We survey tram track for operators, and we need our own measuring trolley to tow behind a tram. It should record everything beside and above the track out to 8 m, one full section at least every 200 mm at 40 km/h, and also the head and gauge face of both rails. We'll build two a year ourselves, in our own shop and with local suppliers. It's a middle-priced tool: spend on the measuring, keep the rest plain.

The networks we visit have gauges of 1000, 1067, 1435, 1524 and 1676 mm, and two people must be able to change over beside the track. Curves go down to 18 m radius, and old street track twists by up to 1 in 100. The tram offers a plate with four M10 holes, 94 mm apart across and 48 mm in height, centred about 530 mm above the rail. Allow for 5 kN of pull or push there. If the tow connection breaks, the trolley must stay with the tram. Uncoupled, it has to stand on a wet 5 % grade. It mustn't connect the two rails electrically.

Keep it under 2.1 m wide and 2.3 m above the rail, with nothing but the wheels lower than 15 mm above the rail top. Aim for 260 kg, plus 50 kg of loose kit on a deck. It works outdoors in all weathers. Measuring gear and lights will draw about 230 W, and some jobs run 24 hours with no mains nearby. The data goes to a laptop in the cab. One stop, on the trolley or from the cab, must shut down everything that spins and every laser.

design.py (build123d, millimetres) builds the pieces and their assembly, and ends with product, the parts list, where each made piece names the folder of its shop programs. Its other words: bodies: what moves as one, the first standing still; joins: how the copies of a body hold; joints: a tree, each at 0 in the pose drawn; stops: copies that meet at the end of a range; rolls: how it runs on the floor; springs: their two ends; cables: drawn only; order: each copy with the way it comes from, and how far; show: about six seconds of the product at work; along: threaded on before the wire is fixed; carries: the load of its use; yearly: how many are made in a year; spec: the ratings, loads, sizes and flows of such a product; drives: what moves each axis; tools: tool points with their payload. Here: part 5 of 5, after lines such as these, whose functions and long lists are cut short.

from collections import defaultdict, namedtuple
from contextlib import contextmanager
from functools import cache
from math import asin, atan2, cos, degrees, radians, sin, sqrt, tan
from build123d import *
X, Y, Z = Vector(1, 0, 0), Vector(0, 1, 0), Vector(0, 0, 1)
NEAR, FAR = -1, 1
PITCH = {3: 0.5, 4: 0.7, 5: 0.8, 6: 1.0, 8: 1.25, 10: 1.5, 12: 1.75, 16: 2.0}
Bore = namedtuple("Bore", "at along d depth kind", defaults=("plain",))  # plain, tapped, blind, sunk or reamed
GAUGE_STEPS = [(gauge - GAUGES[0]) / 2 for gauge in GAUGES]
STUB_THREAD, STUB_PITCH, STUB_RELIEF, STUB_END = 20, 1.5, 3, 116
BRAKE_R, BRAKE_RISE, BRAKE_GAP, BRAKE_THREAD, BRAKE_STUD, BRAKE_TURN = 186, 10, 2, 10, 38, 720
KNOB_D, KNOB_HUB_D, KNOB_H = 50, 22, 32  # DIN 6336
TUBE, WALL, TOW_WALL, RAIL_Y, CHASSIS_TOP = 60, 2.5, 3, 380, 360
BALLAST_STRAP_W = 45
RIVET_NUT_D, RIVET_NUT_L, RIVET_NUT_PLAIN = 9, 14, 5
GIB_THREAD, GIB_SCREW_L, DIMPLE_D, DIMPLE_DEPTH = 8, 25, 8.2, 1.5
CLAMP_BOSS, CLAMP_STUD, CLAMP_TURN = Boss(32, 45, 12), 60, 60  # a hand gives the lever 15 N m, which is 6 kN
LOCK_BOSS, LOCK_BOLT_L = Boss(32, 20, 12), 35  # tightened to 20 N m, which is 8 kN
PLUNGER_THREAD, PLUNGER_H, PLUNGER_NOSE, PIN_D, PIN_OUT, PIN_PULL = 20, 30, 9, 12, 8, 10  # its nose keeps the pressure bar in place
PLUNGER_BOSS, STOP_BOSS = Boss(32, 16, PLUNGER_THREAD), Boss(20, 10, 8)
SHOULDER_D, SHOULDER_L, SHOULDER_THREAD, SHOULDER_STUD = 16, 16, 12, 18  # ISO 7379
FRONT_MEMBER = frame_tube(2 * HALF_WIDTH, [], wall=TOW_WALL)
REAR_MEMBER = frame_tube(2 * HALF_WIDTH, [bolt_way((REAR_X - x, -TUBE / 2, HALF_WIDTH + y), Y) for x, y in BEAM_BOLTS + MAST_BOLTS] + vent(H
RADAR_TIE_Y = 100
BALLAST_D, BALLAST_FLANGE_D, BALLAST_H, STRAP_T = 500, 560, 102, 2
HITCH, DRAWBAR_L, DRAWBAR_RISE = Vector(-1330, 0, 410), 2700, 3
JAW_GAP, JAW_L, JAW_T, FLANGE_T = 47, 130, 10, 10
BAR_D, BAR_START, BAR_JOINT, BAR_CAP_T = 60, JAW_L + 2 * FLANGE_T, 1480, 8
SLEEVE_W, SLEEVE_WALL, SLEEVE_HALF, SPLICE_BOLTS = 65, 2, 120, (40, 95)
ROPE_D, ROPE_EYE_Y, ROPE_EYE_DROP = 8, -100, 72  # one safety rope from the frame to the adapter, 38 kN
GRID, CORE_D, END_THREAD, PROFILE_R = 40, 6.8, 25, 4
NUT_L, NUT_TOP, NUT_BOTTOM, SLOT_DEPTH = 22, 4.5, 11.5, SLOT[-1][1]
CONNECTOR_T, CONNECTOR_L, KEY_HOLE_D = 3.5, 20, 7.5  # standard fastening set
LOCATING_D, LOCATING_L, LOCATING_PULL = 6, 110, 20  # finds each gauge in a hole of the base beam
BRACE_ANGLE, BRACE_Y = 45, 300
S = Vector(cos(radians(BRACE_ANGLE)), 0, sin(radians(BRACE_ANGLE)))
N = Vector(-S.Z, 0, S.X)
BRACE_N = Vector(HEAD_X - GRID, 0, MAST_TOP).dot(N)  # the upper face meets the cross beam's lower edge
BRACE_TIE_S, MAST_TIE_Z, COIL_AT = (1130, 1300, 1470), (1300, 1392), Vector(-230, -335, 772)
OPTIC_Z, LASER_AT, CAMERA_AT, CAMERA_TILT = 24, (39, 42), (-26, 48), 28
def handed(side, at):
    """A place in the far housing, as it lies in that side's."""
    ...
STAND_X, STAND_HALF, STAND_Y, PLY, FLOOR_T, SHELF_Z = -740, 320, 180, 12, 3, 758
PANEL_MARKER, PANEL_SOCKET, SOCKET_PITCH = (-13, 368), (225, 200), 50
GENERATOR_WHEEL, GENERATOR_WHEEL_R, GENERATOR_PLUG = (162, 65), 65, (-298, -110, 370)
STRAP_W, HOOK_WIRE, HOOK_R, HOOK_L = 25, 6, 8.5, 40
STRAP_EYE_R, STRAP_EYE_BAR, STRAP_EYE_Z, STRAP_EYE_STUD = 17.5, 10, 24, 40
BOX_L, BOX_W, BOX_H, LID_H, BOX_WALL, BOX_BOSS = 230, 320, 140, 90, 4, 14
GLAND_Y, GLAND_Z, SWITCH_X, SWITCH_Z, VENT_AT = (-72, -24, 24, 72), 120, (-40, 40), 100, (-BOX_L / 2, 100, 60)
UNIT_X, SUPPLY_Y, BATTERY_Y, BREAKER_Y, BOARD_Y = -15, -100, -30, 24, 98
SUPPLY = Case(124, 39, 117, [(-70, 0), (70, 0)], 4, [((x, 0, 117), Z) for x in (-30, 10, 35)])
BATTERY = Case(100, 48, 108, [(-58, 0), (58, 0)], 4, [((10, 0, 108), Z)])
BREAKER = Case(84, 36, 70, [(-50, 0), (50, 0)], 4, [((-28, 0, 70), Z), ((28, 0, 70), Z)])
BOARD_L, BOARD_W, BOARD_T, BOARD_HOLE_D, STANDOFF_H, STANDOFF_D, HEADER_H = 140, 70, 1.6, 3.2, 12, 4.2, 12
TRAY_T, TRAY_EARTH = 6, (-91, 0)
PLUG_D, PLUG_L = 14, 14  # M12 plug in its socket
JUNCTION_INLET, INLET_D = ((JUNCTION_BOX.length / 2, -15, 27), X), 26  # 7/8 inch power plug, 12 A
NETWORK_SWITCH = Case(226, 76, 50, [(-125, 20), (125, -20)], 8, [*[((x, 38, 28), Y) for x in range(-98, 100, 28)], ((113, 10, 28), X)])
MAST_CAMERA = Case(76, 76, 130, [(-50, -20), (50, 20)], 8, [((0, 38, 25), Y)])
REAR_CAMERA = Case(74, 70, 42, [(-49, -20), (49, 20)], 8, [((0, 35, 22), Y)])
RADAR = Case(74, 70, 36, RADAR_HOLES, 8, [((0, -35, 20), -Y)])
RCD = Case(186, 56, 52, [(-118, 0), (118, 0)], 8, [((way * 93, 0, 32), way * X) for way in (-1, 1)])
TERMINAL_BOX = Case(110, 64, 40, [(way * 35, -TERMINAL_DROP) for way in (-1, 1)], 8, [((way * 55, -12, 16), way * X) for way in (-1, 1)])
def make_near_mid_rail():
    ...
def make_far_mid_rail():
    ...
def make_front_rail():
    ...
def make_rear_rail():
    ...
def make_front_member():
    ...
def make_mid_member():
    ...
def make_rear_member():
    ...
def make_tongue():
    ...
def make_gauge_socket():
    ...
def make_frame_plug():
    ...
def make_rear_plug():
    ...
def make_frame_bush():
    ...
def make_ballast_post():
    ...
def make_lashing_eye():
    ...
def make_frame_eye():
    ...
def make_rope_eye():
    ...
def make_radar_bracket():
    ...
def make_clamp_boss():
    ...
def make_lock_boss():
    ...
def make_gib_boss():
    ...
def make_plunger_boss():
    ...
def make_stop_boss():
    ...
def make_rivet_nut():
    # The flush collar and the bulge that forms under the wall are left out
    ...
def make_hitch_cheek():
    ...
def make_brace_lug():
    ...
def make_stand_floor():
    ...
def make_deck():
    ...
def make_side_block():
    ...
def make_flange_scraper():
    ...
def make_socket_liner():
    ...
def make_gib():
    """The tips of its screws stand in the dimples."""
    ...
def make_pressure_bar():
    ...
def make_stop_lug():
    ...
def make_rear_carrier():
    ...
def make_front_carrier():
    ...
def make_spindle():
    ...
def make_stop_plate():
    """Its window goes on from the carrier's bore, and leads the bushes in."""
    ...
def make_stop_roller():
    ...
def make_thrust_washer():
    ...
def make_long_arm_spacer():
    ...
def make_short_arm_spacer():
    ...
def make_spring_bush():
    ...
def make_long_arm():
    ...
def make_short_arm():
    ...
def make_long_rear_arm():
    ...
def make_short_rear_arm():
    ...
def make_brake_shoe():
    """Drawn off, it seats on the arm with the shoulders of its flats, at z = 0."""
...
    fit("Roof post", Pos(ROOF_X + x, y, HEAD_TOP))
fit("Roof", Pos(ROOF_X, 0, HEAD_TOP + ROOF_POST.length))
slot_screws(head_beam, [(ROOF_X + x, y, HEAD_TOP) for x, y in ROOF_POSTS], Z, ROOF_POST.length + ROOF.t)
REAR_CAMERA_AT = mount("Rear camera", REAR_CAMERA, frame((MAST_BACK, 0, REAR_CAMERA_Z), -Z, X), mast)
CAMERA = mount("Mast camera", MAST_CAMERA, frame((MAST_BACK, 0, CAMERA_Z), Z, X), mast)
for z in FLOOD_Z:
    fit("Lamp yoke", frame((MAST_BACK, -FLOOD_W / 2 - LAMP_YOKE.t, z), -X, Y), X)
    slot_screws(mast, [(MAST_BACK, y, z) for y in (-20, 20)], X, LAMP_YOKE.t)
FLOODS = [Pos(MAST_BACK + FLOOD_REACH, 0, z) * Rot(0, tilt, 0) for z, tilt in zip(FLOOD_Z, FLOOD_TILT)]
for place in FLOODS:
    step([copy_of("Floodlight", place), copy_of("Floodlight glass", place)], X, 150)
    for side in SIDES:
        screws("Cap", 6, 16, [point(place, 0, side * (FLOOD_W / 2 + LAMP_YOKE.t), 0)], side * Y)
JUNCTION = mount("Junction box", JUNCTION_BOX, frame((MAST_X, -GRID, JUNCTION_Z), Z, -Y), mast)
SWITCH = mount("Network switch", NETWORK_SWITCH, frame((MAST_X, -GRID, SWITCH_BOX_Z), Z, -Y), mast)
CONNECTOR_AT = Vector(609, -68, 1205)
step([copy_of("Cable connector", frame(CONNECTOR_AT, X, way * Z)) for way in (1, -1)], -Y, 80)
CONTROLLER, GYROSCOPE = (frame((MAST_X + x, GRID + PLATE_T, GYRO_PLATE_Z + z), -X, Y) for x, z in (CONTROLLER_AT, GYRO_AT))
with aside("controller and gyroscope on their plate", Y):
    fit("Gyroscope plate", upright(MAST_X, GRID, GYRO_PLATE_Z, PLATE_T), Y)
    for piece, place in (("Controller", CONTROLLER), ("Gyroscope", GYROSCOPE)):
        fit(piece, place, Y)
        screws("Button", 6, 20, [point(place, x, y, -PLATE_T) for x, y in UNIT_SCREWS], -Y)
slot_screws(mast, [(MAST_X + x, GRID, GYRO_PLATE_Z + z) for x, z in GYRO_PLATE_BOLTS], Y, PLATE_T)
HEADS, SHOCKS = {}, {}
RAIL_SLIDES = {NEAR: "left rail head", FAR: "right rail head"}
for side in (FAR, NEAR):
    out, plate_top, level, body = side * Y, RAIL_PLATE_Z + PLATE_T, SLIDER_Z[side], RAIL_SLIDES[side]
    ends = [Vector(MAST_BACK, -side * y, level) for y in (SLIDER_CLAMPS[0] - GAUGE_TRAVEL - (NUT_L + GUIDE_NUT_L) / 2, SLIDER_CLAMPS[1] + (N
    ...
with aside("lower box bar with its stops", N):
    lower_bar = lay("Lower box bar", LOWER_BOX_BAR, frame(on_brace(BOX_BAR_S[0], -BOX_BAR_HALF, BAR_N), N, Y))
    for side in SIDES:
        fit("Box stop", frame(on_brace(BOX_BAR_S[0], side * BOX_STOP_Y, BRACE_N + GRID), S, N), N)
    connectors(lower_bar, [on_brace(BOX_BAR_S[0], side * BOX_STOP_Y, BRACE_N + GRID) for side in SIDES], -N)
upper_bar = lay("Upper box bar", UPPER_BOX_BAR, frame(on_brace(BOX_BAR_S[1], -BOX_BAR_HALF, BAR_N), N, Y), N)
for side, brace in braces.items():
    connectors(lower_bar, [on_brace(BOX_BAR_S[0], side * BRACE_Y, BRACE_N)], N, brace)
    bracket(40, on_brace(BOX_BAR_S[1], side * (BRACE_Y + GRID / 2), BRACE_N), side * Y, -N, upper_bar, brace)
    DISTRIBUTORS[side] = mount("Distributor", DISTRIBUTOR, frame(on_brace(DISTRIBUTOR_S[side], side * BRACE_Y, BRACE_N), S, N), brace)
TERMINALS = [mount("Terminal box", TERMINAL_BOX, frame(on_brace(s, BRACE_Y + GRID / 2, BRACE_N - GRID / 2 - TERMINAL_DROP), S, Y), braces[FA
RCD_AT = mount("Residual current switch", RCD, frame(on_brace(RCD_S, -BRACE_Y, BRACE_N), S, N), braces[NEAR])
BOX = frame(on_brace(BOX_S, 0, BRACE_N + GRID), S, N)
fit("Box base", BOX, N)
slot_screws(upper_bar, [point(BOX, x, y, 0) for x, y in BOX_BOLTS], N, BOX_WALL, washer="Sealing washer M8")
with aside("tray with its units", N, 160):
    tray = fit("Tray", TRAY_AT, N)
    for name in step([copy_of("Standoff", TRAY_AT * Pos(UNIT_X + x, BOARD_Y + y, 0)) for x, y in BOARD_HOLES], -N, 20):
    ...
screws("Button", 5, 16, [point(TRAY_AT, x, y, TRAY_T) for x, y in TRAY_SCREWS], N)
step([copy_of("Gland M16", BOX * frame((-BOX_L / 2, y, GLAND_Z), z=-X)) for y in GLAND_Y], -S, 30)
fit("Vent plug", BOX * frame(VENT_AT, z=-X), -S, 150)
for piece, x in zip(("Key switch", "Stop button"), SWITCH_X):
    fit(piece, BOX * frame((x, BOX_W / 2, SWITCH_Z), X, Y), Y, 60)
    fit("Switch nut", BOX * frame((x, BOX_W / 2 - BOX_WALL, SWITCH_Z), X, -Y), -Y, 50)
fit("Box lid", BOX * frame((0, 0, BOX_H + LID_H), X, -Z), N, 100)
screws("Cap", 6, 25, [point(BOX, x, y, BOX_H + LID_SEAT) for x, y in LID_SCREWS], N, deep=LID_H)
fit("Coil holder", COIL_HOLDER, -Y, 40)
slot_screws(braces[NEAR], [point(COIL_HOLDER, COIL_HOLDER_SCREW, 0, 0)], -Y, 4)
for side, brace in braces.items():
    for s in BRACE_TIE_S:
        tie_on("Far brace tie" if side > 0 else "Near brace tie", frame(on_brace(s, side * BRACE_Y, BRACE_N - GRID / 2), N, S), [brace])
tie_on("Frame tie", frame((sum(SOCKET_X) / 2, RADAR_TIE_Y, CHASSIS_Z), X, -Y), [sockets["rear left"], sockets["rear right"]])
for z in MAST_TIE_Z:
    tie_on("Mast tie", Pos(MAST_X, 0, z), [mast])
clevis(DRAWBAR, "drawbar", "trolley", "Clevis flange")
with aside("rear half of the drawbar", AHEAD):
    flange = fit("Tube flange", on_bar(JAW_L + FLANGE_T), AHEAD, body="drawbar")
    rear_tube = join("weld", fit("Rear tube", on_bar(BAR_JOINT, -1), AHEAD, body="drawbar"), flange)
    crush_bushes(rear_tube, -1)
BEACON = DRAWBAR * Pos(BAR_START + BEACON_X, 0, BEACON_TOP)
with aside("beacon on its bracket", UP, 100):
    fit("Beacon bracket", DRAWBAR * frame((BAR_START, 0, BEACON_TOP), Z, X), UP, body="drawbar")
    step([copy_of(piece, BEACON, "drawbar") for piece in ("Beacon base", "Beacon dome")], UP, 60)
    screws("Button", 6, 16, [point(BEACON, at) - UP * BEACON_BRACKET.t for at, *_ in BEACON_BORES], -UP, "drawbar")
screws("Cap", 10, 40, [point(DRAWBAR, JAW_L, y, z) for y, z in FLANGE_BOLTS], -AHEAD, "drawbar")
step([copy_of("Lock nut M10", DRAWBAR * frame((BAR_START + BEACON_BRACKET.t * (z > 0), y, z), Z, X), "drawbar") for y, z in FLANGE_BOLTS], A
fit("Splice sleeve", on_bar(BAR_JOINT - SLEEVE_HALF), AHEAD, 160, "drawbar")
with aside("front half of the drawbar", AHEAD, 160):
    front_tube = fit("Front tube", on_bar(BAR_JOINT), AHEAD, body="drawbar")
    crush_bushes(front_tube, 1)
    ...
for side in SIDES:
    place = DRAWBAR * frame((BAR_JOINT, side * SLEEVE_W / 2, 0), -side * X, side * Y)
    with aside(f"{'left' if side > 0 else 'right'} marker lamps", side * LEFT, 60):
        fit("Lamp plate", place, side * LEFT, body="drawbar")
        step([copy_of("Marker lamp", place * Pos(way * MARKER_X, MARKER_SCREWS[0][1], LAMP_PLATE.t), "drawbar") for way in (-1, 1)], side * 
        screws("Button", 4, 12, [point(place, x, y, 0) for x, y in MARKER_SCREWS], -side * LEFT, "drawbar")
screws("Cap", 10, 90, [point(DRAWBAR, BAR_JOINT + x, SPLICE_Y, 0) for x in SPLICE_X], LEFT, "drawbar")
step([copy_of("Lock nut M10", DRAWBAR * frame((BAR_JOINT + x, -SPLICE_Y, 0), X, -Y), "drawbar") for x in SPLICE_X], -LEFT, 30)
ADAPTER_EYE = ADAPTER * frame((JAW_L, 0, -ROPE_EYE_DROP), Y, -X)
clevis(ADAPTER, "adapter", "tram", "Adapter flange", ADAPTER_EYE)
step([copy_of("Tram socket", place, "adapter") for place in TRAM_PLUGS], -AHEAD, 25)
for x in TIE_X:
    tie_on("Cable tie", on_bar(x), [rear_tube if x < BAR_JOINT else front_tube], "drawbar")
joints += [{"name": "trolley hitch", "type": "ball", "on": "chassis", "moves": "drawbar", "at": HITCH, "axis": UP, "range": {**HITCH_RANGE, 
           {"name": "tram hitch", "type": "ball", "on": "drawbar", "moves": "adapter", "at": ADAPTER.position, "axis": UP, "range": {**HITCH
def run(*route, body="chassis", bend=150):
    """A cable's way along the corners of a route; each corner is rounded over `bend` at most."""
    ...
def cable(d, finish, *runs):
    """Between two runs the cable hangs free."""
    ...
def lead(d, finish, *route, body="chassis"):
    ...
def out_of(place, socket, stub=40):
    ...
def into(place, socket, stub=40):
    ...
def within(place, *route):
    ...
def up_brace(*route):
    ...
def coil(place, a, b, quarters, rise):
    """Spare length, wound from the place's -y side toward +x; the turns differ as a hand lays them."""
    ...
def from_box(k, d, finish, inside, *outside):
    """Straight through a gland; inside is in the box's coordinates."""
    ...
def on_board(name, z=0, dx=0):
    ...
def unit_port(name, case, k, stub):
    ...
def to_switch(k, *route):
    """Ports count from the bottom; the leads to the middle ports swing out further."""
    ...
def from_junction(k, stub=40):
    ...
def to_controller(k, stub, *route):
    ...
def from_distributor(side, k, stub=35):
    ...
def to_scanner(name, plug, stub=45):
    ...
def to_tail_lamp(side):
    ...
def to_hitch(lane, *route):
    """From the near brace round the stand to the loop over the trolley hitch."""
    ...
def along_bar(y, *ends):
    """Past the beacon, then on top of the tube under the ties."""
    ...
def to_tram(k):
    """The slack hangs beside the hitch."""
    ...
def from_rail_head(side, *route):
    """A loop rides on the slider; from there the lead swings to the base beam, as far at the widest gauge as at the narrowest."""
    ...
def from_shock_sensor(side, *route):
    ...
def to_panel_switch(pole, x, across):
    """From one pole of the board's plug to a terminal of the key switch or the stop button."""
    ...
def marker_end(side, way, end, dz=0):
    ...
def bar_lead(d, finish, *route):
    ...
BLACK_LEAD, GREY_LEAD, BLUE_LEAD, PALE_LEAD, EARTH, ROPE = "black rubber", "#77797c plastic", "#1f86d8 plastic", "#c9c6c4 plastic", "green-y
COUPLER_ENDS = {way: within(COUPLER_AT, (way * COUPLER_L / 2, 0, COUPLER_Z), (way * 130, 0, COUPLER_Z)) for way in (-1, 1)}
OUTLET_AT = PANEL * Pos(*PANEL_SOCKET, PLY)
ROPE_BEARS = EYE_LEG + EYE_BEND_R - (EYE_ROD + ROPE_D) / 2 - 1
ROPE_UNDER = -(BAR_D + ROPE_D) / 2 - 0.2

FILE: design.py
# Supply rails
#   230 V, 16 A: generator, plug, residual current switch, switched outlet, 6 A breaker, power supply; 3 x 1.5 mm2 with earth
#   24 V, 10 A, of which 8.6 A are drawn: power supply with its buffer battery, which it cuts off at 21 V; trigger board; 2 x 2.5 mm2
#   On the board the key switch works the 16 A main relay: with the key out, every branch is dead and nothing drains the battery
#     lamps, 0.8 A on a 2 A fuse: both distributors; from them beacon, five marker lamps and two tail lamps, the far one through the terminal boxes on its brace
#     controller, 1.5 A on a 3 A fuse; from it both rail heads, both shock sensors, gyroscope, radar, rear camera and antenna
#   Behind the 16 A stop relay
#     sensors, 6.2 A on a 10 A fuse: the junction box's 12 A inlet, then a 3 A fuse for each port; from it four scanners (22 W each;
#       the mirror's motor, driver and encoder are inside), two floodlights (20 W each) and the Ethernet switch, which feeds both video cameras over their data leads
#     rail lasers, 0.2 A on a 1 A fuse, by a core of their own in the controller's lead
# Stop loop, in series with the stop relay's coil: key switch, stop button, and the lead to the cab, which opens if the tow parts. It cuts all four mirror motors and every laser
# Trigger: the radar's pulses and direction reach the board in the controller's lead, and the board fires the rail heads through it
cables = [
    # mains
    lead(9, BLACK_LEAD, *within(GENERATOR, Vector(GENERATOR_PLUG) + 105 * Z, Vector(GENERATOR_PLUG) + 152 * Z, (-205, -116, 518)),
         *coil(GENERATOR * Pos(-40, 0, 432) * Rot(0, -5, 0), 175, 118, 18, 11)[1:], (-440, -215, 1150), *up_brace((600, -270, 930)), *into(RCD_AT, RCD.sockets[1], 60)),
    lead(9, BLACK_LEAD, *out_of(RCD_AT, RCD.sockets[0], 40), (-455, -225, 812), *within(OUTLET_AT, (0, 150, 22), (0, 80, 22))),
    from_box(2, 8, GREY_LEAD, [(UNIT_X + BREAKER.sockets[1][0][0], BREAKER_Y, z) for z in (BOX_BOSS + TRAY_T + BREAKER.height + PLUG_L, 195)] + [(-60, BREAKER_Y, 195), (-76, BREAKER_Y, GLAND_Z)],
             *up_brace((600, -60, 950), (640, -340, 930)), (-110, -380, 1000), *coil(frame(COIL_AT, X, -Y), 125, 125, 22, 10)[::-1],
             (-640, -350, 520), (-670, -300, 440), *[point(OUTLET_AT, 33 * Z + OUTLET_WAY * reach) for reach in (175, 135)]),
    # the frame's bond to the generator's earth terminal, and the tray's to the supply's
    lead(5, EARTH, point(GENERATOR, -265, 60, 110), point(GENERATOR, -345, 60, 110), point(GENERATOR, -420, 60, 60), point(STAND, -430, 60, 300), point(STAND, -200, 80, 30),
         *within(FRAME_LUG, Vector(LUG_END) + 60 * X, LUG_END)),
    lead(3, EARTH, *within(BOX, (UNIT_X - SUPPLY.length / 2, SUPPLY_Y, 70), (TRAY_EARTH[0], SUPPLY_Y, 70)), *within(TRAY_LUG, Vector(LUG_END) + 20 * X, LUG_END)),
    # in the box
    lead(5, GREY_LEAD, *unit_port("Circuit breaker", BREAKER, 0, 80), *unit_port("Power supply", SUPPLY, 0, 33)[::-1]),
    lead(6, "red plastic", *unit_port("Power supply", SUPPLY, 1, 35), *unit_port("Buffer battery", BATTERY, 0, 35)[::-1]),
    lead(6, "red plastic", *unit_port("Power supply", SUPPLY, 2, 40), *within(BOX, (70, -40, 185), (72, 90, 130), (72, 124, 72), on_board("supply", 30), on_board("supply"))),
    *[to_panel_switch(pole, x, across) for pole, (x, across) in enumerate([(x, across) for x in SWITCH_X[::-1] for across in (5, -5)], 1)],
    # the three 24 V branches
    from_box(0, 8, BLACK_LEAD, [on_board("sensors"), on_board("sensors", 178), (-45, GLAND_Y[0], 215), (-76, GLAND_Y[0], GLAND_Z)],
             *up_brace((660, -200, 850), (720, -268, 830), (860, -268, 815), (930, -296, 812), (1560, -296, 812)), (610, -170, 1700), (690, -85, 1640), *into(JUNCTION, JUNCTION_INLET, 85)),

    from_box(1, 7, BLACK_LEAD, [on_board("lamps"), on_board("lamps", 118), (-45, GLAND_Y[1], 165), (-80, GLAND_Y[1], GLAND_Z)],
             *up_brace((600, -200, 870), (520, -258, 850), (290, -258, 850), (260, -262, 960)), *from_distributor(NEAR, 7, 50)[::-1]),
    from_box(3, 8, BLACK_LEAD, [on_board("lasers"), (*on_board("lasers")[:2], GLAND_Z)],
             *to_controller(6, 120, *up_brace((650, 60, 850)), *coil(frame(on_brace(865, 150, 812), S, N), 105, 105, 15, 8), *up_brace((900, 262, 842), (960, 296, 805), (1040, 296, 812), (1560, 296, 812)),
                            (630, 150, 1690), (692, 32, 1590), (692, 32, 1100))),
    # sensors' supply
    lead(6, BLACK_LEAD, *from_junction(3, 30), (865, -55, 1560), (880, -35, 1750), *to_scanner("upper", "power", 110)),
    lead(6, BLACK_LEAD, *from_junction(2, 55), (900, -55, 1540), (890, 35, 1580), *to_scanner("lower", "power", 170)),
    lead(5, BLACK_LEAD, *from_junction(1, 45), (870, -80, 1400), (880, -80, 1294), *into(FLOODS[0], FLOOD_PLUG, 22)),
    lead(6, BLACK_LEAD, *from_junction(0, 30), (850, -75, 1370), (800, -100, 1120), (765, -110, 930), (820, -85, 770), (880, -66, 660), (1040, -66, 470), *to_scanner("low", "power", 60)),
    lead(5, BLACK_LEAD, *from_junction(4, 30), (660, -60, 1370), (760, -52, 1290), (835, -75, 1165), *into(FLOODS[1], FLOOD_PLUG, 24)),
    # this lead's two halves end in the in-line connector; they are drawn as one
    lead(6, BLACK_LEAD, *from_junction(5, 69), CONNECTOR_AT + 70 * Z, CONNECTOR_AT - 140 * Z, (690, -70, 1075), *into(SWITCH, NETWORK_SWITCH.sockets[8], 45)),
    lead(6, BLACK_LEAD, *from_junction(6, 80), (600, -100, 1640), (720, -300, 1700), (720, -385, 1830), (640, -385, 1830), (640, -385, 1690), (530, -385, 1660), (525, -390, 1850), (690, -560, 1840), *to_scanner("side", "power", 90)),
    # Ethernet
    lead(6, BLACK_LEAD, *to_switch(7, *out_of(CAMERA, MAST_CAMERA.sockets[0], 50), (690, -110, 1090))),
    lead(6, BLACK_LEAD, *to_switch(6, *out_of(HEAD_CAMERA, HEAD_CAMERA_PLUG, 38), (1040, 215, 1900), (930, 80, 1905), (900, -70, 1900), (1030, -116, 1890), (1135, -116, 1690), (1060, -116, 1550),
                                   (800, -116, 1510), (778, -100, 1380), (770, -60, 1180), (640, -80, 1070))),
    lead(6, BLACK_LEAD, *to_switch(5, *to_scanner("upper", "data", 170)[::-1], (850, 56, 1600), (660, 62, 1570), (680, 16, 1500), (694, 16, 1400), (694, 16, 1150), (600, -50, 1060))),
    lead(6, BLACK_LEAD, *to_switch(4, *to_scanner("lower", "data", 110)[::-1], (900, -30, 1720), (815, -20, 1740), (815, 40, 1570), (780, 54, 1540), (655, 54, 1540), (660, 5, 1500), (694, 0, 1440), (694, 0, 1130), (580, -45, 1030))),
    lead(6, BLUE_LEAD, *to_switch(3, *to_scanner("side", "data", 120)[::-1], (670, -600, 1850), (560, -420, 1850), (545, -365, 1700), (620, -300, 1660), (680, -40, 1610), (694, -16, 1540), (694, -16, 1215),
                                  (590, -35, 1070), (540, -60, 950))),
    lead(6, BLACK_LEAD, *to_controller(0, 60, *out_of(SWITCH, NETWORK_SWITCH.sockets[2], 70))),
    lead(6, "#5f9a6a plastic", *to_switch(1, *to_scanner("low", "data", 75)[::-1], (1120, 0, 400), (1010, -40, 350), (935, -55, 380), (925, -70, 468), (770, -215, 470), (690, -215, 470), (660, -90, 600))),
    lead(7, BLUE_LEAD, *to_switch(0, *COUPLER_ENDS[1], (330, -385, 510), (500, -385, 478), (690, -350, 500), (740, -290, 490), (685, -150, 560))),
    # the controller's sensors
    lead(7, PALE_LEAD, *to_controller(2, 130, *out_of(ANTENNA, ANTENNA_PLUG, 58), (1120, -104, 1690), (1050, -104, 1565), (790, -104, 1520), (762, -98, 1400), (750, -55, 1200), (660, -50, 1110))),
    lead(5, BLACK_LEAD, *to_controller(7, 90, *out_of(REAR_CAMERA_AT, REAR_CAMERA.sockets[0], 30), (690, 75, 960))),
    lead(5, BLACK_LEAD, *to_controller(1, 60, *out_of(RADAR_AT, RADAR.sockets[0], 45), *[(x, RADAR_TIE_Y - 2.5, CHASSIS_TOP - TUBE - 3.5) for x in (200, 440, 590, 670)], (675, 140, 480), (665, 140, 850))),
    lead(5, BLACK_LEAD, *to_controller(5, 40, *out_of(GYROSCOPE, GYRO_PLUG, 50))),
    from_rail_head(NEAR, *to_controller(3, 70, (600, -120, 520), (480, 0, 640), (480, 10, 880))),
    from_rail_head(FAR, *to_controller(8, 70, (560, 170, 560), (545, 175, 880))),
    from_shock_sensor(NEAR, *to_controller(4, 45, (560, -230, 470), *coil(frame((330, -235, 505), (-0.8, -0.6, 0), (0.42, -0.56, 0.7)), 110, 110, 19, 6), (400, -60, 430), (465, 30, 640), (465, 50, 860))),
    from_shock_sensor(FAR, *to_controller(9, 45, (540, 190, 560), (520, 150, 860))),
    *[lead(3, BLACK_LEAD, *within(head, (side * (LASER_AT[0] - 9), 60, 11), (side * 16, 60, 11), (0, 66, 11)),
           point(head * Pos(*handed(side, CAMERA_AT), 11) * Rot(0, 0, side * CAMERA_TILT), side * 14.5, 0, 0), body=RAIL_SLIDES[side]) for side, head in HEADS.items()],
    # lamps
    lead(6, BLACK_LEAD, *from_distributor(NEAR, 6, 60), (-500, -235, 880), (-425, -180, 810), (-425, 180, 800), (-470, 240, 890), *from_distributor(FAR, 0, 45)[::-1]),
    lead(5, BLACK_LEAD, *from_distributor(FAR, 6, 50), *up_brace((510, 264, 920), (590, 265, 850), (1580, 265, 850)), (620, 150, 1640), *to_tail_lamp(NEAR)),
    lead(5, BLACK_LEAD, *from_distributor(FAR, 3, 38), *up_brace((280, 365, 945), (265, 345, 812)), *into(TERMINALS[0], TERMINAL_BOX.sockets[0], 25)),
    lead(5, BLACK_LEAD, *out_of(TERMINALS[0], TERMINAL_BOX.sockets[1]), *up_brace((600, 326, 835), (800, 326, 830)), *into(TERMINALS[1], TERMINAL_BOX.sockets[0], 90)),
    lead(5, BLACK_LEAD, *out_of(TERMINALS[1], TERMINAL_BOX.sockets[1], 25), *up_brace((1220, 306, 818), (1280, 306, 818), (1480, 306, 818), (1520, 306, 818)), *to_tail_lamp(FAR)),
    lead(4, PALE_LEAD, *from_distributor(NEAR, 5), (-640, -230, 740), *within(PANEL * Pos(*PANEL_MARKER, PLY), (70, 0, 5), (33, 0, 5))),
    # along the drawbar
    cable(5, "#d9805a plastic", to_hitch(1, *from_distributor(NEAR, 1), (-760, -250, 690), (-880, -230, 560)), run(*within(DRAWBAR, (70, 0, 140), (95, 0, 86)), out_of(BEACON, BEACON_PLUG)[0], body="drawbar")),
    cable(5, GREY_LEAD, to_hitch(3, *from_distributor(NEAR, 0), (-760, -320, 660), (-860, -300, 500)), along_bar(9, (1180, 9, 40), *marker_end(1, -1, -1)[::-1])),
    bar_lead(4, GREY_LEAD, *marker_end(1, -1, 1), *marker_end(-1, -1, 1)[::-1]),
    bar_lead(4, GREY_LEAD, *marker_end(-1, -1, -1, 8), (BAR_JOINT, -22, 46), *marker_end(-1, 1, 1, 8)[::-1]),
    bar_lead(4, GREY_LEAD, *marker_end(-1, 1, -1), *marker_end(1, 1, -1)[::-1]),
    cable(6, PALE_LEAD, to_hitch(2, *from_distributor(NEAR, 2), (-740, -300, 760), (-900, -260, 600)), along_bar(1, (2480, 1, 42), (2520, 62, 20), (2540, 70, -110)), to_tram(1)),
    cable(7, BLUE_LEAD, to_hitch(0, *COUPLER_ENDS[-1], (-330, -390, 400), (-500, -420, 480), (-720, -385, 630), (-900, -330, 570)),
          along_bar(-8, (2490, -8, 42), (2530, -62, 20), (2550, -50, -110)), to_tram(0)),
    # the ballast's lashing
    lead(5, "#8a8078 fabric", on_brace(-150, -BRACE_Y, BRACE_N - GRID), (-640, -296, 450), (-330, -290, 520), (-BALLAST_D / 4, -BALLAST_D / 2 * cos(radians(30)), 555)),
    # the safety rope bridges tongue, both hitches and the whole drawbar; the thimble and shackle at each end are drawn as a plain loop
    cable(ROPE_D, ROPE, run(*within(FRAME_EYE, (0, -9, 150), (0, -36, ROPE_BEARS), (0, 36, ROPE_BEARS), (0, 0, 160)), (-1180, -75, 290), (-1270, -50, 250)),
          run(*within(DRAWBAR, (40, 10, -165), (170, 0, -120), (340, 0, ROPE_UNDER), (1200, 0, ROPE_UNDER), *[(BAR_JOINT + way * (SLEEVE_HALF + 60), 0, ROPE_UNDER - 4) for way in (-1, 1)],
                      (1760, 0, ROPE_UNDER), (2470, 0, ROPE_UNDER), (2590, 0, -170)), body="drawbar"),
          run(point(ADAPTER, -10, 0, -190), *within(ADAPTER_EYE, (0, 45, 90), (0, 28, ROPE_BEARS), (0, -26, ROPE_BEARS), (0, -22, 80), (0, 36, 88)), body="adapter")),
]

# ---------------------------------------------------------------- what the pieces are made of

FRAME_STEEL, STEEL = "structural steel S355", "mild steel S235"
ALLOY, PROFILE, SHEET = "aluminium 6061-T6", "aluminium 6063-T6", "aluminium 5052-H32"
RED, BRIGHT_RED, SILVER, ZINC = "#9e2a24 paint", "#c8151c paint", "aluminium", "zinc steel"
MADE = {
    (FRAME_STEEL, RED): ["Near mid rail", "Far mid rail", "Front rail", "Rear rail", "Front member", "Mid member", "Rear member", "Tongue", "Gauge socket", "Clamp boss", "Plunger boss", "Stop boss",
                         "Hitch cheek", "Brace lug", "Stand floor", "Lock boss", "Gib boss", "Spindle", "Long arm", "Short arm", "Hitch eye", "Rear tube", "Front tube", "Crush bush", "Tube cap",
                         "Tube flange", "Splice sleeve", "Long rear arm", "Short rear arm", "Frame bush", "Lashing eye", "Frame eye", "Ballast post", "Radar bracket"],
    (FRAME_STEEL, ZINC): ["Clevis jaw", "Clevis flange", "Adapter flange", "Pin keeper", "Rope eye", "Rear carrier", "Front carrier", "Stop lug", "Stop plate"],
    (FRAME_STEEL, "#22406b paint"): ["Strap anchor"],
    ("wear steel 450 HB", ZINC): ["Pressure bar"],
    ("stainless steel 303", "steel"): ["Brake shoe"],
    ("spring steel", ZINC): ["Brake spring"],
    (STEEL, ZINC): ["Beacon bracket", "Inner sleeve", "Outer sleeve"],
    (STEEL, "black paint"): ["Lamp yoke"],
    ("alloy steel 42CrMo4", "steel"): ["Stub axle", "Hitch pin"],
    ("phosphor bronze", "bronze"): ["Hitch bush", "Stop roller"],
    (PROFILE, SILVER): ["Side block", "Mast", "Base beam", "Head beam", "Cross beam", "Yoke beam", "Boom", "Outrigger", "Nose block", "Cheek spacer", "Rear arm", "Drop post", "Rail slider", "Brace", "Strut",
                        "Upper box bar", "Lower box bar", "Box stop", "Front post", "Rear post", "Roof post", "Long arm spacer", "Short arm spacer"],
    (ALLOY, SILVER): ["Hub", "Hub cap", "Low scanner plate", "Antenna plate", "Near rail plate", "Far rail plate", "Tray", "Rim sleeve", "Slider plate", "Hood stiffener", "Gib"],
    (ALLOY, BRIGHT_RED): ["Wheel disc", "Lamp plate"],
    (ALLOY, RED): ["Deck", "Gyroscope plate"],
    (ALLOY, "#7d818a paint"): ["Foot gusset", "Head gusset"],
    (ALLOY, "black paint"): ["Flange scraper"],
    (ALLOY, "#6b504b paint"): ["Scanner cheek"],
    (ALLOY, "#3c3d3b paint"): ["Roof", "Rail head housing", "Near head housing", "Rail head cover"],
    (SHEET, SILVER): ["Brace strap", "Side scanner bracket"],
    ("PA6", "#ece8dc plastic"): ["Wheel rim"],
    ("PA12", "#3a3e46 plastic"): ["Rail head hood"],
    ("plywood", "#33231e paint"): ["Near panel", "Far panel", "End panel", "Shelf", "Front chock", "Rear chock"],
    ("PA6", "black plastic"): ["Stop ring"],
    ("acetal (POM)", "black plastic"): ["Thrust washer"],
    ("PTFE", "white plastic"): ["Socket liner"],
    ("rubber NR", "black rubber"): ["Spring bush"],
    ("rubber NBR", "black rubber"): ["Brake lining"],
    ("FR4", "green"): ["Trigger board"],
}


def tapped(bores):
    return [{"male": False, "d": d, "pitch": 1.5 if kind == "gland" else PITCH[d], "from": Vector(at), "to": Vector(at) + along * depth} for at, along, d, depth, kind in bores]


def unit(name, finish, grams, bores=(), **words):
    return {"bought": name, "finish": finish, "grams": grams, **({"threads": tapped(bores)} if bores else {}), **words}


def stud(d, pitch, start, end):
    return [{"male": True, "d": d, "pitch": pitch, "from": [0, 0, start], "to": [0, 0, end]}]


SCANNER = "2D laser scanner SICK LMS511 with mirror motor, 24 V 22 W"
GENERATOR_SET = "inverter generator Honda EU30i, 230 V 2600 W"
WHEEL_BEARING, BALL_JOINT = "ball bearing 6206-2RS 30x62x16", "spherical plain bearing GEG20ET-2RS 20x42x25, sealed, PTFE lined"
FLOODLIGHT, BEACON_LAMP, OUTLET = "LED floodlight 24 V 20 W", "LED beacon 24 V 8 W", "switched CEE outlet 16 A with plug"
PLUNGER = "spring index plunger M20x1.5, hardened pin 12"
ENCLOSURE, SLING = "polyester enclosure 230 x 320 x 230 IP65, drilled", "round sling 2 t"
FASTENING_SET, TIE = f"standard fastening set for 8 mm slots, plate and screw M8x{CONNECTOR_L}", "cable tie 5 x 380"
BLACK, DARK, PALE = "black plastic", "#2d2d30 plastic", "#b9bcc2 plastic"
BOUGHT = {
    "Bearing inner ring": unit(WHEEL_BEARING, "steel", 65, material="bearing steel 100Cr6"),
    "Bearing outer ring": unit(WHEEL_BEARING, "steel", 135, material="bearing steel 100Cr6"),
    "Ball inner ring": unit(BALL_JOINT, "steel", 95, material="bearing steel 100Cr6"),
    "Ball outer ring": unit(BALL_JOINT, "steel", 55, material="bearing steel 100Cr6"),
    "Circlip": unit("circlip DIN 472 62x2", "blackened steel", 11, material="spring steel", flexible=True),
    "Clamp lever": unit("clamping lever M12x60", "#e8481c paint", 240, threads=stud(12, PITCH[12], CLAMP_STUD, 0)),
    "Brake knob": unit(f"star knob DIN 6336 {KNOB_D} with threaded bush M{BRAKE_THREAD}", BLACK, 45, KNOB_BORES),
    "Shoulder screw": unit(f"shoulder screw ISO 7379 {SHOULDER_D}x{SHOULDER_L} M{SHOULDER_THREAD}", "blackened steel", 75, material="alloy steel 42CrMo4",
                           threads=stud(SHOULDER_THREAD, PITCH[SHOULDER_THREAD], 0, -SHOULDER_STUD)),
    "Eye bolt": unit(f"collar eye bolt with long shank M10x{STRAP_EYE_STUD}", ZINC, 110, material="steel C45", threads=stud(10, PITCH[10], 0, -STRAP_EYE_STUD)),
    "Locating pin": unit(f"ball detent pin {LOCATING_D}x{LOCATING_L} with knob", "steel", 40, material="stainless steel 420"),
    "Plunger body": unit(PLUNGER, "blackened steel", 65, material="steel C45", threads=stud(PLUNGER_THREAD, 1.5, PLUNGER_BOSS.height, -PLUNGER_NOSE)),
    "Gauge pin": unit(PLUNGER, "blackened steel", 55, material="tool steel O1"),
    "Linch pin": unit("linch pin clip DIN 11023 6x40", ZINC, 22, material="spring steel"),
    **{name: unit(f"ribbed tube insert {tube.w}x{tube.h}x{tube.wall}", BLACK, 18, material="LDPE") for name, tube in (("Frame plug", FRONT_MEMBER), ("Rear plug", REAR_MEMBER))},
    "Lock bolt": {"bought": f"ISO4017 M12x{LOCK_BOLT_L}"},
    "Jam nut": {"bought": "ISO4035 M12"},
    "Gib nut": {"bought": f"ISO4035 M{GIB_THREAD}"},
    "Rivet nut": unit("blind rivet nut M6, flush", ZINC, 4, [Bore((0, 0, -RIVET_NUT_PLAIN), -Z, 6, RIVET_NUT_L - RIVET_NUT_PLAIN)], material="cold-heading steel C10C"),
    "Connector plate": unit(FASTENING_SET, ZINC, 9, material="steel C45"),
    "Connector screw": unit(FASTENING_SET, ZINC, 11, material="bolt steel 23MnB4", threads=stud(8, PITCH[8], 0, -CONNECTOR_L)),
    **{name: unit(text, ZINC, grams, [Bore((0, 0, -NUT_TOP), -Z, 8, NUT_BOTTOM - NUT_TOP)], material="steel C45")
       for name, text, grams in (("Slot nut", "slot nut M8 with spring ball for 8 mm slots", 15), ("Guide nut", "slot nut M8 with guide tongues for 8 mm slots", 40))},
    **{f"Angle bracket {size}": unit(f"die-cast angle bracket {size}x{size}x40", "#a9adb3 paint", grams, material="aluminium A380") for size, grams in ((40, 45), (80, 120), (160, 390))},
    "Scanner housing": unit(SCANNER, "#d9d6c8 paint", 3300, SCANNER_BORES, material="aluminium A380"),
    "Scanner window": unit(SCANNER, "#10101a plastic", 120),
    "Scanner mirror": unit(SCANNER, "chrome", 280),
    "Floodlight": unit(FLOODLIGHT, "#9aa5a3 paint", 750, FLOOD_BORES, material="aluminium A380"),
    "Floodlight glass": unit(FLOODLIGHT, "clear", 120, material="glass"),
    "Mast camera": unit("network video camera IP66, 24 V 6 W", DARK, 700),
    "Head camera": unit("network video camera in a weather jacket, 24 V 6 W", "#2b4f80 plastic", 600, HEAD_CAMERA_BORES),
    "Rear camera": unit("rear view camera IP67, 24 V 2 W", BLACK, 300),
    "Radar": unit("Doppler ground speed radar IP67, pulse and direction, range 100 to 700 mm, 24 V 3 W", BLACK, 350),
    "Antenna": unit("GNSS antenna with receiver, 24 V 3 W", "#a9adb8 plastic", 700, ANTENNA_BORES),
    "Controller": unit("track measuring controller 24 V 15 W", "#4a4644 paint", 1100, UNIT_BORES),
    "Gyroscope": unit("fibre-optic gyroscope 24 V 6 W", "#2b4f9e paint", 750, UNIT_BORES),
    "Shock sensor": unit("three-axis accelerometer IP67, 24 V", PALE, 110),
    "Junction box": unit("M12 power distributor, 7/8 inch inlet and 8 fused ports, 24 V 12 A", "#9b9ca2 paint", 400),
    "Network switch": unit("Ethernet switch IP67, 8 ports, 24 V 8 W", "#93a1b2 paint", 900),
    "Distributor": unit("M12 lamp and signal distributor, 8 ports, 24 V", "#63656a plastic", 350),
    "Terminal box": unit("terminal box IP67 with two M12 ports, 24 V 4 A", "#3b3b3e plastic", 140),
    "Residual current switch": unit("in-line residual current switch 230 V 16 A 30 mA", "#eba52a plastic", 380),
    "Data coupler": unit("pull-apart Ethernet coupler IP67", "#6a6f78 paint", 180),
    "Tram socket": unit("pull-apart bulkhead connector M16 IP67", "chrome", 45, threads=stud(16, 1.5, 0, -FLANGE_T)),
    "Cable connector": unit("in-line cable connector IP67, 24 V 4 A", "#8e9096 plastic", 45),
    "Tail lamp": unit("LED tail lamp bar 24 V 3 W", "#d3121a plastic", 220),
    "Marker lamp": unit("LED marker lamp 24 V 1 W", "#ff9a1f plastic", 30, MARKER_BORES),
    "Beacon base": unit(BEACON_LAMP, "#b8400e plastic", 330, BEACON_BORES),
    "Beacon dome": unit(BEACON_LAMP, "#f0690f plastic", 120),
    "Line laser": unit("line laser module 660 nm, 24 V 2 W", "black paint", 60, LASER_BORES),
    "Profile camera": unit("profile camera with lens, 24 V 3 W", "black paint", 90, PROFILE_CAMERA_BORES),
    "Filter glass": unit("band-pass filter glass 70 x 38 x 3", "clear", 20, material="glass"),
    "Cover seal": unit("O-ring of 2 mm cord, 104 bore", "black rubber", 1.2, material="rubber EPDM"),
    "Generator frame": unit(GENERATOR_SET, "#35343a plastic", 20000),
    "Generator cover": unit(GENERATOR_SET, "#c0142e plastic", 14800),
    "Generator plate": unit(GENERATOR_SET, "#8c918a paint", 300),
    "Generator hub": unit(GENERATOR_SET, "#8f8c94 plastic", 50),
    "Mains plug": unit("CEE plug 230 V 16 A", "#235a96 plastic", 130),
    "Outlet body": unit(OUTLET, "#cfcfd2 plastic", 300, OUTLET_BORES),
    "Outlet plug": unit(OUTLET, "#c4202c plastic", 160),
    "Generator strap": unit(f"ratchet strap {STRAP_W} mm, wire hooks with keepers", "#22406b fabric", 300, material="fabric"),
    "Ballast strap": unit(f"endless ratchet strap {BALLAST_STRAP_W} mm", "#625e5c fabric", 450, material="fabric"),
    "Ballast wheel": unit("pressed flanged trolley wheel 500", "#76655c paint", 11000, prop=True),
    **{f"{colour} sling": unit(SLING, f"{shade} fabric", 550, material="fabric", prop=True) for colour, shade in (("Red", "#b2504f"), ("Grey", "#6e6a64"), ("Brown", "#5a3e38"))},
    "Cable tie": unit("cable tie 7 x 300", "white plastic", 3, material="PA6", flexible=True),
    **{name: unit(TIE, "white plastic", 2, material="PA6", flexible=True) for name in ("Near brace tie", "Far brace tie", "Mast tie", "Frame tie")},
    "Coil holder": unit("cable holder with strap for 8 mm slots", BLACK, 14, material="PA6"),
    "Vent plug": unit("membrane vent M12x1.5 IP67", BLACK, 3, material="PA6", threads=stud(12, 1.5, 0, -6)),
    "Box base": unit(ENCLOSURE, PALE, 1800, BOX_THREADS),
    "Box lid": unit(ENCLOSURE, "#c6c9cf plastic", 1200),
    "Power supply": unit("power supply and charger 230 V to 24 V 10 A with deep-discharge cut-off", SILVER, 700),
    "Buffer battery": unit("lead buffer battery 24 V 1.3 Ah with fuse", DARK, 1250),
    "Circuit breaker": unit("two-pole circuit breaker 230 V 6 A with insulation monitor", "white plastic", 260),
    "Stop button": unit("emergency stop button 22 mm, 24 V", "red plastic", 60, threads=stud(22, 1.5, 0, -SWITCH_DEPTH)),
    "Key switch": unit("key switch 22 mm, 24 V", "chrome", 70, threads=stud(22, 1.5, 0, -SWITCH_DEPTH)),
    "Switch nut": unit("panel nut M22x1.5", BLACK, 3, [Bore((0, 0, 0), Z, 22, 6, "gland")]),
    "Earth lug": unit("ring cable lug DIN 46234 for M6, earth", "steel", 2, material="copper"),
    "Lock washer": unit("serrated lock washer DIN 6798 A 6.4", ZINC, 0.3, material="spring steel"),
    "Standoff": {"bought": f"STANDOFF M3x{STANDOFF_H}"},
    **{f"Gland M{d}": {"bought": f"GLAND M{d}"} for d in GLAND_SIZES},
    "Washer M8": unit("large washer ISO 7093 8.4 x 24 x 2", ZINC, 6, material=STEEL),
    "Washer M10": unit("extra large washer ISO 7094 11 x 34 x 3", ZINC, 19, material=STEEL),
    "Washer M20": {"bought": "ISO7089 M20"},
    **{f"Sealing washer M{d}": unit(f"sealing washer for M{d}, steel with a bonded EPDM lip", ZINC, grams, material="stainless steel 304") for d, grams in ((4, 0.4), (8, 5))},
    **{f"Lock nut M{d}": {"bought": f"ISO10511 M{d}" + f"x{STUB_PITCH}" * (d == STUB_THREAD)} for d in LOCK_NUT},

    # Screws that have no lock nut go in with medium-strength thread locker, which is not listed as a join
    **{name: {"bought": f"{standard} {name.split()[-1]}", "finish": ZINC}
       for kind, standard in (("Cap", "ISO4762"), ("Button", "ISO7380"), ("Sunk", "ISO10642"), ("Set", "ISO4026")) for name in places if name.startswith(f"{kind} screw")},
}
BOUGHT["Sunk screw M10x25"]["finish"] = "blackened steel"


def placed(piece, shape):
    return [place * shape for place in places[piece]]


if __name__ == "__main__":
    assembly = Compound(children=[
        *placed("Mid member", make_mid_member()),  # Mid member
        *placed("Near mid rail", make_near_mid_rail()),  # Near mid rail
        *placed("Far mid rail", make_far_mid_rail()),  # Far mid rail
        *placed("Gauge socket", make_gauge_socket()),  # Gauge socket
        *placed("Front rail", make_front_rail()),  # Front rail
        *placed("Rear rail", make_rear_rail()),  # Rear rail
        *placed("Front member", make_front_member()),  # Front member
        *placed("Rear member", make_rear_member()),  # Rear member
        *placed("Tongue", make_tongue()),  # Tongue
        *placed("Hitch cheek", make_hitch_cheek()),  # Hitch cheek
        *placed("Hitch eye", make_hitch_eye()),  # Hitch eye
        *placed("Stand floor", make_stand_floor()),  # Stand floor
        *placed("Plunger boss", make_plunger_boss()),  # Plunger boss
        *placed("Clamp boss", make_clamp_boss()),  # Clamp boss
        *placed("Lock boss", make_lock_boss()),  # Lock boss
        *placed("Gib boss", make_gib_boss()),  # Gib boss
        *placed("Stop boss", make_stop_boss()),  # Stop boss
        *placed("Brace lug", make_brace_lug()),  # Brace lug
        *placed("Frame bush", make_frame_bush()),  # Frame bush
        *placed("Lashing eye", make_lashing_eye()),  # Lashing eye
        *placed("Frame eye", make_frame_eye()),  # Frame eye
        *placed("Ballast post", make_ballast_post()),  # Ballast post
        *placed("Radar bracket", make_radar_bracket()),  # Radar bracket
        *placed("Ball outer ring", make_ball_outer_ring()),  # Ball outer ring
        *placed("Ball inner ring", make_ball_inner_ring()),  # Ball inner ring
        *placed("Frame plug", make_frame_plug()),  # Frame plug
        *placed("Rear plug", make_rear_plug()),  # Rear plug
        *placed("Rivet nut", make_rivet_nut()),  # Rivet nut
        *placed("Deck", make_deck()),  # Deck
        *placed("Socket liner", make_socket_liner()),  # Socket liner
        *placed("Gib", make_gib()),  # Gib
        *placed("Gib nut", make_jam_nut(GIB_THREAD)),  # Gib nut
        *placed("Rear carrier", make_rear_carrier()),  # Rear carrier
        *placed("Stop lug", make_stop_lug()),  # Stop lug
        *placed("Pressure bar", make_pressure_bar()),  # Pressure bar
        *placed("Long rear arm", make_long_rear_arm()),  # Long rear arm
        *placed("Short rear arm", make_short_rear_arm()),  # Short rear arm
        *placed("Long arm", make_long_arm()),  # Long arm
        *placed("Plunger body", make_plunger_body()),  # Plunger body
        *placed("Gauge pin", make_gauge_pin()),  # Gauge pin
        *placed("Clamp lever", make_clamp_lever()),  # Clamp lever
        *placed("Lock bolt", make_lock_bolt()),  # Lock bolt
        *placed("Jam nut", make_jam_nut(LOCK_BOSS.thread)),  # Jam nut
        *placed("Stub axle", make_stub_axle()),  # Stub axle
        *placed("Hub", make_hub()),  # Hub
        *placed("Bearing outer ring", make_bearing_outer_ring()),  # Bearing outer ring
        *placed("Bearing inner ring", make_bearing_inner_ring()),  # Bearing inner ring
        *placed("Outer sleeve", make_outer_sleeve()),  # Outer sleeve
        *placed("Inner sleeve", make_inner_sleeve()),  # Inner sleeve
        *placed("Circlip", make_circlip()),  # Circlip
        *placed("Washer M20", make_washer(20)),  # Washer M20
        *placed("Lock nut M20", make_lock_nut(20)),  # Lock nut M20
        *placed("Wheel rim", make_wheel_rim()),  # Wheel rim
        *placed("Rim sleeve", make_rim_sleeve()),  # Rim sleeve
        *placed("Wheel disc", make_wheel_disc()),  # Wheel disc
        *placed("Hub cap", make_hub_cap()),  # Hub cap
        *placed("Brake spring", make_brake_spring()),  # Brake spring
        *placed("Brake shoe", make_brake_shoe()),  # Brake shoe
        *placed("Brake lining", make_brake_lining()),  # Brake lining
        *placed("Brake knob", make_brake_knob()),  # Brake knob
        *placed("Washer M10", make_washer(10)),  # Washer M10
        *placed("Short arm", make_short_arm()),  # Short arm
        *placed("Front carrier", make_front_carrier()),  # Front carrier
        *placed("Spindle", make_spindle()),  # Spindle
        *placed("Spring bush", make_spring_bush()),  # Spring bush
        *placed("Long arm spacer", make_long_arm_spacer()),  # Long arm spacer
        *placed("Short arm spacer", make_short_arm_spacer()),  # Short arm spacer
        *placed("Thrust washer", make_thrust_washer()),  # Thrust washer
        *placed("Stop plate", make_stop_plate()),  # Stop plate
        *placed("Stop roller", make_stop_roller()),  # Stop roller
        *placed("Shoulder screw", make_shoulder_screw()),  # Shoulder screw
        *placed("Side block", make_side_block()),  # Side block
        *placed("Flange scraper", make_flange_scraper()),  # Flange scraper
        *placed("Slot nut", make_slot_nut()),  # Slot nut
        *placed("Data coupler", make_data_coupler()),  # Data coupler
        *placed("Ballast wheel", make_ballast_wheel()),  # Ballast wheel
        *placed("Ballast strap", make_ballast_strap()),  # Ballast strap
        *placed("Brown sling", make_round_sling()),  # Brown sling
        *placed("Red sling", make_round_sling()),  # Red sling
        *placed("Grey sling", make_round_sling()),  # Grey sling
        *placed("Lock washer", make_lock_washer()),  # Lock washer
        *placed("Earth lug", make_earth_lug()),  # Earth lug
        *placed("Lock nut M6", make_lock_nut(6)),  # Lock nut M6
        *placed("Front post", make_front_post()),  # Front post
        *placed("Rear post", make_rear_post()),  # Rear post
        *placed("Near panel", make_near_panel()),  # Near panel
        *placed("Marker lamp", make_marker_lamp()),  # Marker lamp
        *placed("Outlet body", make_outlet_body()),  # Outlet body
        *placed("Outlet plug", make_outlet_plug()),  # Outlet plug
        *placed("Far panel", make_far_panel()),  # Far panel
        *placed("Washer M8", make_washer(8)),  # Washer M8
        *placed("Angle bracket 80", make_angle_bracket(80)),  # Angle bracket 80
        *placed("Lock nut M8", make_lock_nut(8)),  # Lock nut M8
        *placed("End panel", make_end_panel()),  # End panel
        *placed("Shelf", make_shelf()),  # Shelf
        *placed("Front chock", make_front_chock()),  # Front chock
        *placed("Rear chock", make_rear_chock()),  # Rear chock
        *placed("Eye bolt", make_eye_bolt()),  # Eye bolt
        *placed("Strap anchor", make_strap_anchor()),  # Strap anchor
        *placed("Generator frame", make_generator_frame()),  # Generator frame
        *placed("Generator cover", make_generator_cover()),  # Generator cover
        *placed("Generator plate", make_generator_plate()),  # Generator plate
        *placed("Generator hub", make_generator_hub()),  # Generator hub
        *placed("Generator strap", make_generator_strap()),  # Generator strap
        *placed("Mains plug", make_mains_plug()),  # Mains plug
        *placed("Base beam", make_base_beam()),  # Base beam
        *placed("Mast", make_mast()),  # Mast
        *placed("Angle bracket 160", make_angle_bracket(160)),  # Angle bracket 160
        *placed("Foot gusset", make_foot_gusset()),  # Foot gusset
        *placed("Nose block", make_nose_block()),  # Nose block
        *placed("Head beam", make_head_beam()),  # Head beam
        *placed("Head gusset", make_head_gusset()),  # Head gusset
        *placed("Cross beam", make_cross_beam()),  # Cross beam
        *placed("Connector plate", make_connector_plate()),  # Connector plate
        *placed("Connector screw", make_connector_screw()),  # Connector screw
        *placed("Rear arm", make_rear_arm()),  # Rear arm
        *placed("Brace", make_brace()),  # Brace
        *placed("Strut", make_strut()),  # Strut
        *placed("Brace strap", make_brace_strap()),  # Brace strap
        *placed("Low scanner plate", make_low_scanner_plate()),  # Low scanner plate
        *placed("Scanner housing", make_scanner_housing()),  # Scanner housing
        *placed("Scanner window", make_scanner_window()),  # Scanner window
        *placed("Scanner mirror", make_scanner_mirror()),  # Scanner mirror
        *placed("Cheek spacer", make_cheek_spacer()),  # Cheek spacer
        *placed("Scanner cheek", make_scanner_cheek()),  # Scanner cheek
        *placed("Head camera", make_head_camera()),  # Head camera
        *placed("Tail lamp", make_tail_lamp()),  # Tail lamp
        *placed("Yoke beam", make_yoke_beam()),  # Yoke beam
        *placed("Boom", make_boom()),  # Boom
        *placed("Side scanner bracket", make_side_scanner_bracket()),  # Side scanner bracket
        *placed("Outrigger", make_outrigger()),  # Outrigger
        *placed("Angle bracket 40", make_angle_bracket(40)),  # Angle bracket 40
        *placed("Antenna plate", make_antenna_plate()),  # Antenna plate
        *placed("Antenna", make_antenna()),  # Antenna
        *placed("Roof post", make_roof_post()),  # Roof post
        *placed("Roof", make_roof()),  # Roof
        *placed("Radar", make_radar()),  # Radar
        *placed("Rear camera", make_rear_camera()),  # Rear camera
        *placed("Mast camera", make_mast_camera()),  # Mast camera
        *placed("Lamp yoke", make_lamp_yoke()),  # Lamp yoke
        *placed("Floodlight", make_floodlight()),  # Floodlight
        *placed("Floodlight glass", make_floodlight_glass()),  # Floodlight glass
        *placed("Junction box", make_junction_box()),  # Junction box
        *placed("Network switch", make_network_switch()),  # Network switch
        *placed("Cable connector", make_cable_connector()),  # Cable connector
        *placed("Gyroscope plate", make_gyroscope_plate()),  # Gyroscope plate
        *placed("Controller", make_controller()),  # Controller
        *placed("Gyroscope", make_gyroscope()),  # Gyroscope
        *placed("Rail slider", make_rail_slider()),  # Rail slider
        *placed("Guide nut", make_guide_nut()),  # Guide nut
        *placed("Slider plate", make_slider_plate()),  # Slider plate
        *placed("Locating pin", make_locating_pin()),  # Locating pin
        *placed("Drop post", make_drop_post()),  # Drop post
        *placed("Rail head housing", make_rail_head_housing()),  # Rail head housing
        *placed("Near head housing", make_near_head_housing()),  # Near head housing
        *placed("Filter glass", make_filter_glass()),  # Filter glass
        *placed("Line laser", make_line_laser()),  # Line laser
        *placed("Profile camera", make_profile_camera()),  # Profile camera
        *placed("Sealing washer M4", make_sealing_washer(4)),  # Sealing washer M4
        *placed("Cover seal", make_cover_seal()),  # Cover seal
        *placed("Rail head cover", make_rail_head_cover()),  # Rail head cover
        *placed("Gland M12", make_gland(12)),  # Gland M12
        *placed("Far rail plate", make_far_rail_plate()),  # Far rail plate
        *placed("Shock sensor", make_shock_sensor()),  # Shock sensor
        *placed("Rail head hood", make_rail_head_hood()),  # Rail head hood
        *placed("Hood stiffener", make_hood_stiffener()),  # Hood stiffener
        *placed("Near rail plate", make_near_rail_plate()),  # Near rail plate
        *placed("Lower box bar", make_lower_box_bar()),  # Lower box bar
        *placed("Box stop", make_box_stop()),  # Box stop
        *placed("Upper box bar", make_upper_box_bar()),  # Upper box bar
        *placed("Distributor", make_distributor()),  # Distributor
        *placed("Terminal box", make_terminal_box()),  # Terminal box
        *placed("Residual current switch", make_residual_current_switch()),  # Residual current switch
        *placed("Box base", make_box_base()),  # Box base
        *placed("Sealing washer M8", make_sealing_washer(8)),  # Sealing washer M8
        *placed("Tray", make_tray()),  # Tray
        *placed("Standoff", make_standoff()),  # Standoff
        *placed("Trigger board", make_trigger_board()),  # Trigger board
        *placed("Circuit breaker", make_circuit_breaker()),  # Circuit breaker
        *placed("Buffer battery", make_buffer_battery()),  # Buffer battery
        *placed("Power supply", make_power_supply()),  # Power supply
        *placed("Gland M16", make_gland(16)),  # Gland M16
        *placed("Vent plug", make_vent_plug()),  # Vent plug
        *placed("Key switch", make_key_switch()),  # Key switch
        *placed("Switch nut", make_switch_nut()),  # Switch nut
        *placed("Stop button", make_stop_button()),  # Stop button
        *placed("Box lid", make_box_lid()),  # Box lid
        *placed("Coil holder", make_coil_holder()),  # Coil holder
        *placed("Near brace tie", make_near_brace_tie()),  # Near brace tie
        *placed("Far brace tie", make_far_brace_tie()),  # Far brace tie
        *placed("Mast tie", make_mast_tie()),  # Mast tie
        *placed("Frame tie", make_frame_tie()),  # Frame tie
        *placed("Clevis flange", make_clevis_flange()),  # Clevis flange
        *placed("Clevis jaw", make_clevis_jaw()),  # Clevis jaw
        *placed("Pin keeper", make_pin_keeper()),  # Pin keeper
        *placed("Stop ring", make_stop_ring()),  # Stop ring
        *placed("Hitch bush", make_hitch_bush()),  # Hitch bush
        *placed("Hitch pin", make_hitch_pin()),  # Hitch pin
        *placed("Linch pin", make_linch_pin()),  # Linch pin
        *placed("Tube flange", make_tube_flange()),  # Tube flange
        *placed("Rear tube", make_rear_tube()),  # Rear tube
        *placed("Crush bush", make_crush_bush()),  # Crush bush
        *placed("Beacon bracket", make_beacon_bracket()),  # Beacon bracket
        *placed("Beacon base", make_beacon_base()),  # Beacon base
        *placed("Beacon dome", make_beacon_dome()),  # Beacon dome
        *placed("Lock nut M10", make_lock_nut(10)),  # Lock nut M10
        *placed("Splice sleeve", make_splice_sleeve()),  # Splice sleeve
        *placed("Front tube", make_front_tube()),  # Front tube
        *placed("Tube cap", make_tube_cap()),  # Tube cap
        *placed("Lamp plate", make_lamp_plate()),  # Lamp plate
        *placed("Adapter flange", make_adapter_flange()),  # Adapter flange
        *placed("Rope eye", make_rope_eye()),  # Rope eye
        *placed("Tram socket", make_tram_socket()),  # Tram socket
        *placed("Cable tie", make_cable_tie()),  # Cable tie
        *placed("Cap screw M8x30", make_cap_screw(8, 30)),  # Cap screw M8x30

        *placed("Set screw M8x25", make_set_screw(8, 25)),  # Set screw M8x25
        *placed("Sunk screw M8x40", make_sunk_screw(8, 40)),  # Sunk screw M8x40
        *placed("Cap screw M10x25", make_cap_screw(10, 25)),  # Cap screw M10x25
        *placed("Sunk screw M6x25", make_sunk_screw(6, 25)),  # Sunk screw M6x25
        *placed("Sunk screw M10x25", make_sunk_screw(10, 25)),  # Sunk screw M10x25
        *placed("Button screw M8x14", make_button_screw(8, 14)),  # Button screw M8x14
        *placed("Button screw M6x16", make_button_screw(6, 16)),  # Button screw M6x16
        *placed("Button screw M6x20", make_button_screw(6, 20)),  # Button screw M6x20
        *placed("Cap screw M6x12", make_cap_screw(6, 12)),  # Cap screw M6x12
        *placed("Button screw M8x20", make_button_screw(8, 20)),  # Button screw M8x20
        *placed("Button screw M4x20", make_button_screw(4, 20)),  # Button screw M4x20
        *placed("Button screw M8x25", make_button_screw(8, 25)),  # Button screw M8x25
        *placed("Button screw M8x30", make_button_screw(8, 30)),  # Button screw M8x30
        *placed("Button screw M8x18", make_button_screw(8, 18)),  # Button screw M8x18
        *placed("Button screw M8x16", make_button_screw(8, 16)),  # Button screw M8x16
        *placed("Sunk screw M8x22", make_sunk_screw(8, 22)),  # Sunk screw M8x22
        *placed("Cap screw M6x20", make_cap_screw(6, 20)),  # Cap screw M6x20
        *placed("Cap screw M6x16", make_cap_screw(6, 16)),  # Cap screw M6x16
        *placed("Cap screw M8x130", make_cap_screw(8, 130)),  # Cap screw M8x130
        *placed("Cap screw M8x80", make_cap_screw(8, 80)),  # Cap screw M8x80
        *placed("Cap screw M8x100", make_cap_screw(8, 100)),  # Cap screw M8x100
        *placed("Cap screw M8x170", make_cap_screw(8, 170)),  # Cap screw M8x170
        *placed("Set screw M8x8", make_set_screw(8, 8)),  # Set screw M8x8
        *placed("Button screw M4x12", make_button_screw(4, 12)),  # Button screw M4x12
        *placed("Button screw M4x8", make_button_screw(4, 8)),  # Button screw M4x8
        *placed("Sunk screw M5x16", make_sunk_screw(5, 16)),  # Sunk screw M5x16
        *placed("Button screw M5x12", make_button_screw(5, 12)),  # Button screw M5x12
        *placed("Button screw M8x12", make_button_screw(8, 12)),  # Button screw M8x12
        *placed("Cap screw M6x8", make_cap_screw(6, 8)),  # Cap screw M6x8
        *placed("Cap screw M3x6", make_cap_screw(3, 6)),  # Cap screw M3x6
        *placed("Button screw M4x10", make_button_screw(4, 10)),  # Button screw M4x10
        *placed("Button screw M5x16", make_button_screw(5, 16)),  # Button screw M5x16
        *placed("Cap screw M6x25", make_cap_screw(6, 25)),  # Cap screw M6x25
        *placed("Cap screw M10x40", make_cap_screw(10, 40)),  # Cap screw M10x40
        *placed("Cap screw M10x90", make_cap_screw(10, 90)),  # Cap screw M10x90
    ])


def each(joint, value):
    return {f"{corner} {joint}": value for corner in CORNERS}


def both_rear(joint, value):
    return {f"{corner} {joint}": value for corner, (end, _) in CORNERS.items() if end > 0}


def head_pins(value):
    return {f"{body} pin": value for body in RAIL_SLIDES.values()}


def scan(stage):
    return {f"{name} mirror": 1080 * stage for name in SCANNERS}


def swing(yaw, pitch):
    """The tram leads into a curve or over a crest."""
    return {"trolley hitch.turn": yaw, "tram hitch.turn": -yaw, "trolley hitch.lean": pitch, "tram hitch.lean": -pitch}


product = {
    "name": "Towed clearance and track measuring trolley",
    "yearly": 2,
    "pieces": {**{name: {"folder": name.lower().replace(" ", "_"), "material": material, "finish": finish} for (material, finish), names in MADE.items() for name in names}, **BOUGHT},
    "bodies": bodies,
    "joins": joins,
    "joints": joints,
    "stops": stops,
    "springs": springs,
    "drives": drives,  # only the scanners' mirrors: the tram pulls and brakes, and the parking brakes hold the uncoupled trolley
    "rolls": {"along": -X, "wheels": wheels},
    "cables": cables,
    "order": order,
    "tools": [{"on": deck, "at": [0, 0, DECK_Z], "payload_kg": 50}],
    "carries": [{"on": [deck], "newtons": 500}],
    "show": [
        {"light": True, "seconds": 0.3},
        {"move": {"roll": 600, **scan(1), **swing(24, 0)}, "seconds": 1.2, "steady": True},
        {"move": {"roll": 1200, **scan(2), **swing(-24, 6)}, "seconds": 1.4, "steady": True},
        {"move": {"roll": 1700, **scan(3), **swing(0, 0)}, "seconds": 1, "steady": True},
        {"move": {**each("pin", PIN_PULL), **each("clamp", CLAMP_TURN), **each("lock", CLAMP_TURN), **head_pins(LOCATING_PULL)}, "seconds": 0.5},
        {"move": {**each("gauge", GAUGE_STEPS[2]), **dict.fromkeys(RAIL_SLIDES.values(), GAUGE_STEPS[2])}, "seconds": 1.1},
        {"move": {**each("pin", 0), **each("clamp", 0), **each("lock", 0), **head_pins(0), **both_rear("brake", BRAKE_TURN)}, "seconds": 0.5},
        {"move": both_rear("shoe", BRAKE_GAP), "seconds": 0.2},
    ],
    "spec": {"grams": 260000, "volts": 230, "watts": 230,
             "loads": [{"on": chassis_eye, "newtons": 5000, "way": way, "at": HITCH} for way in (X, -X)]},
}
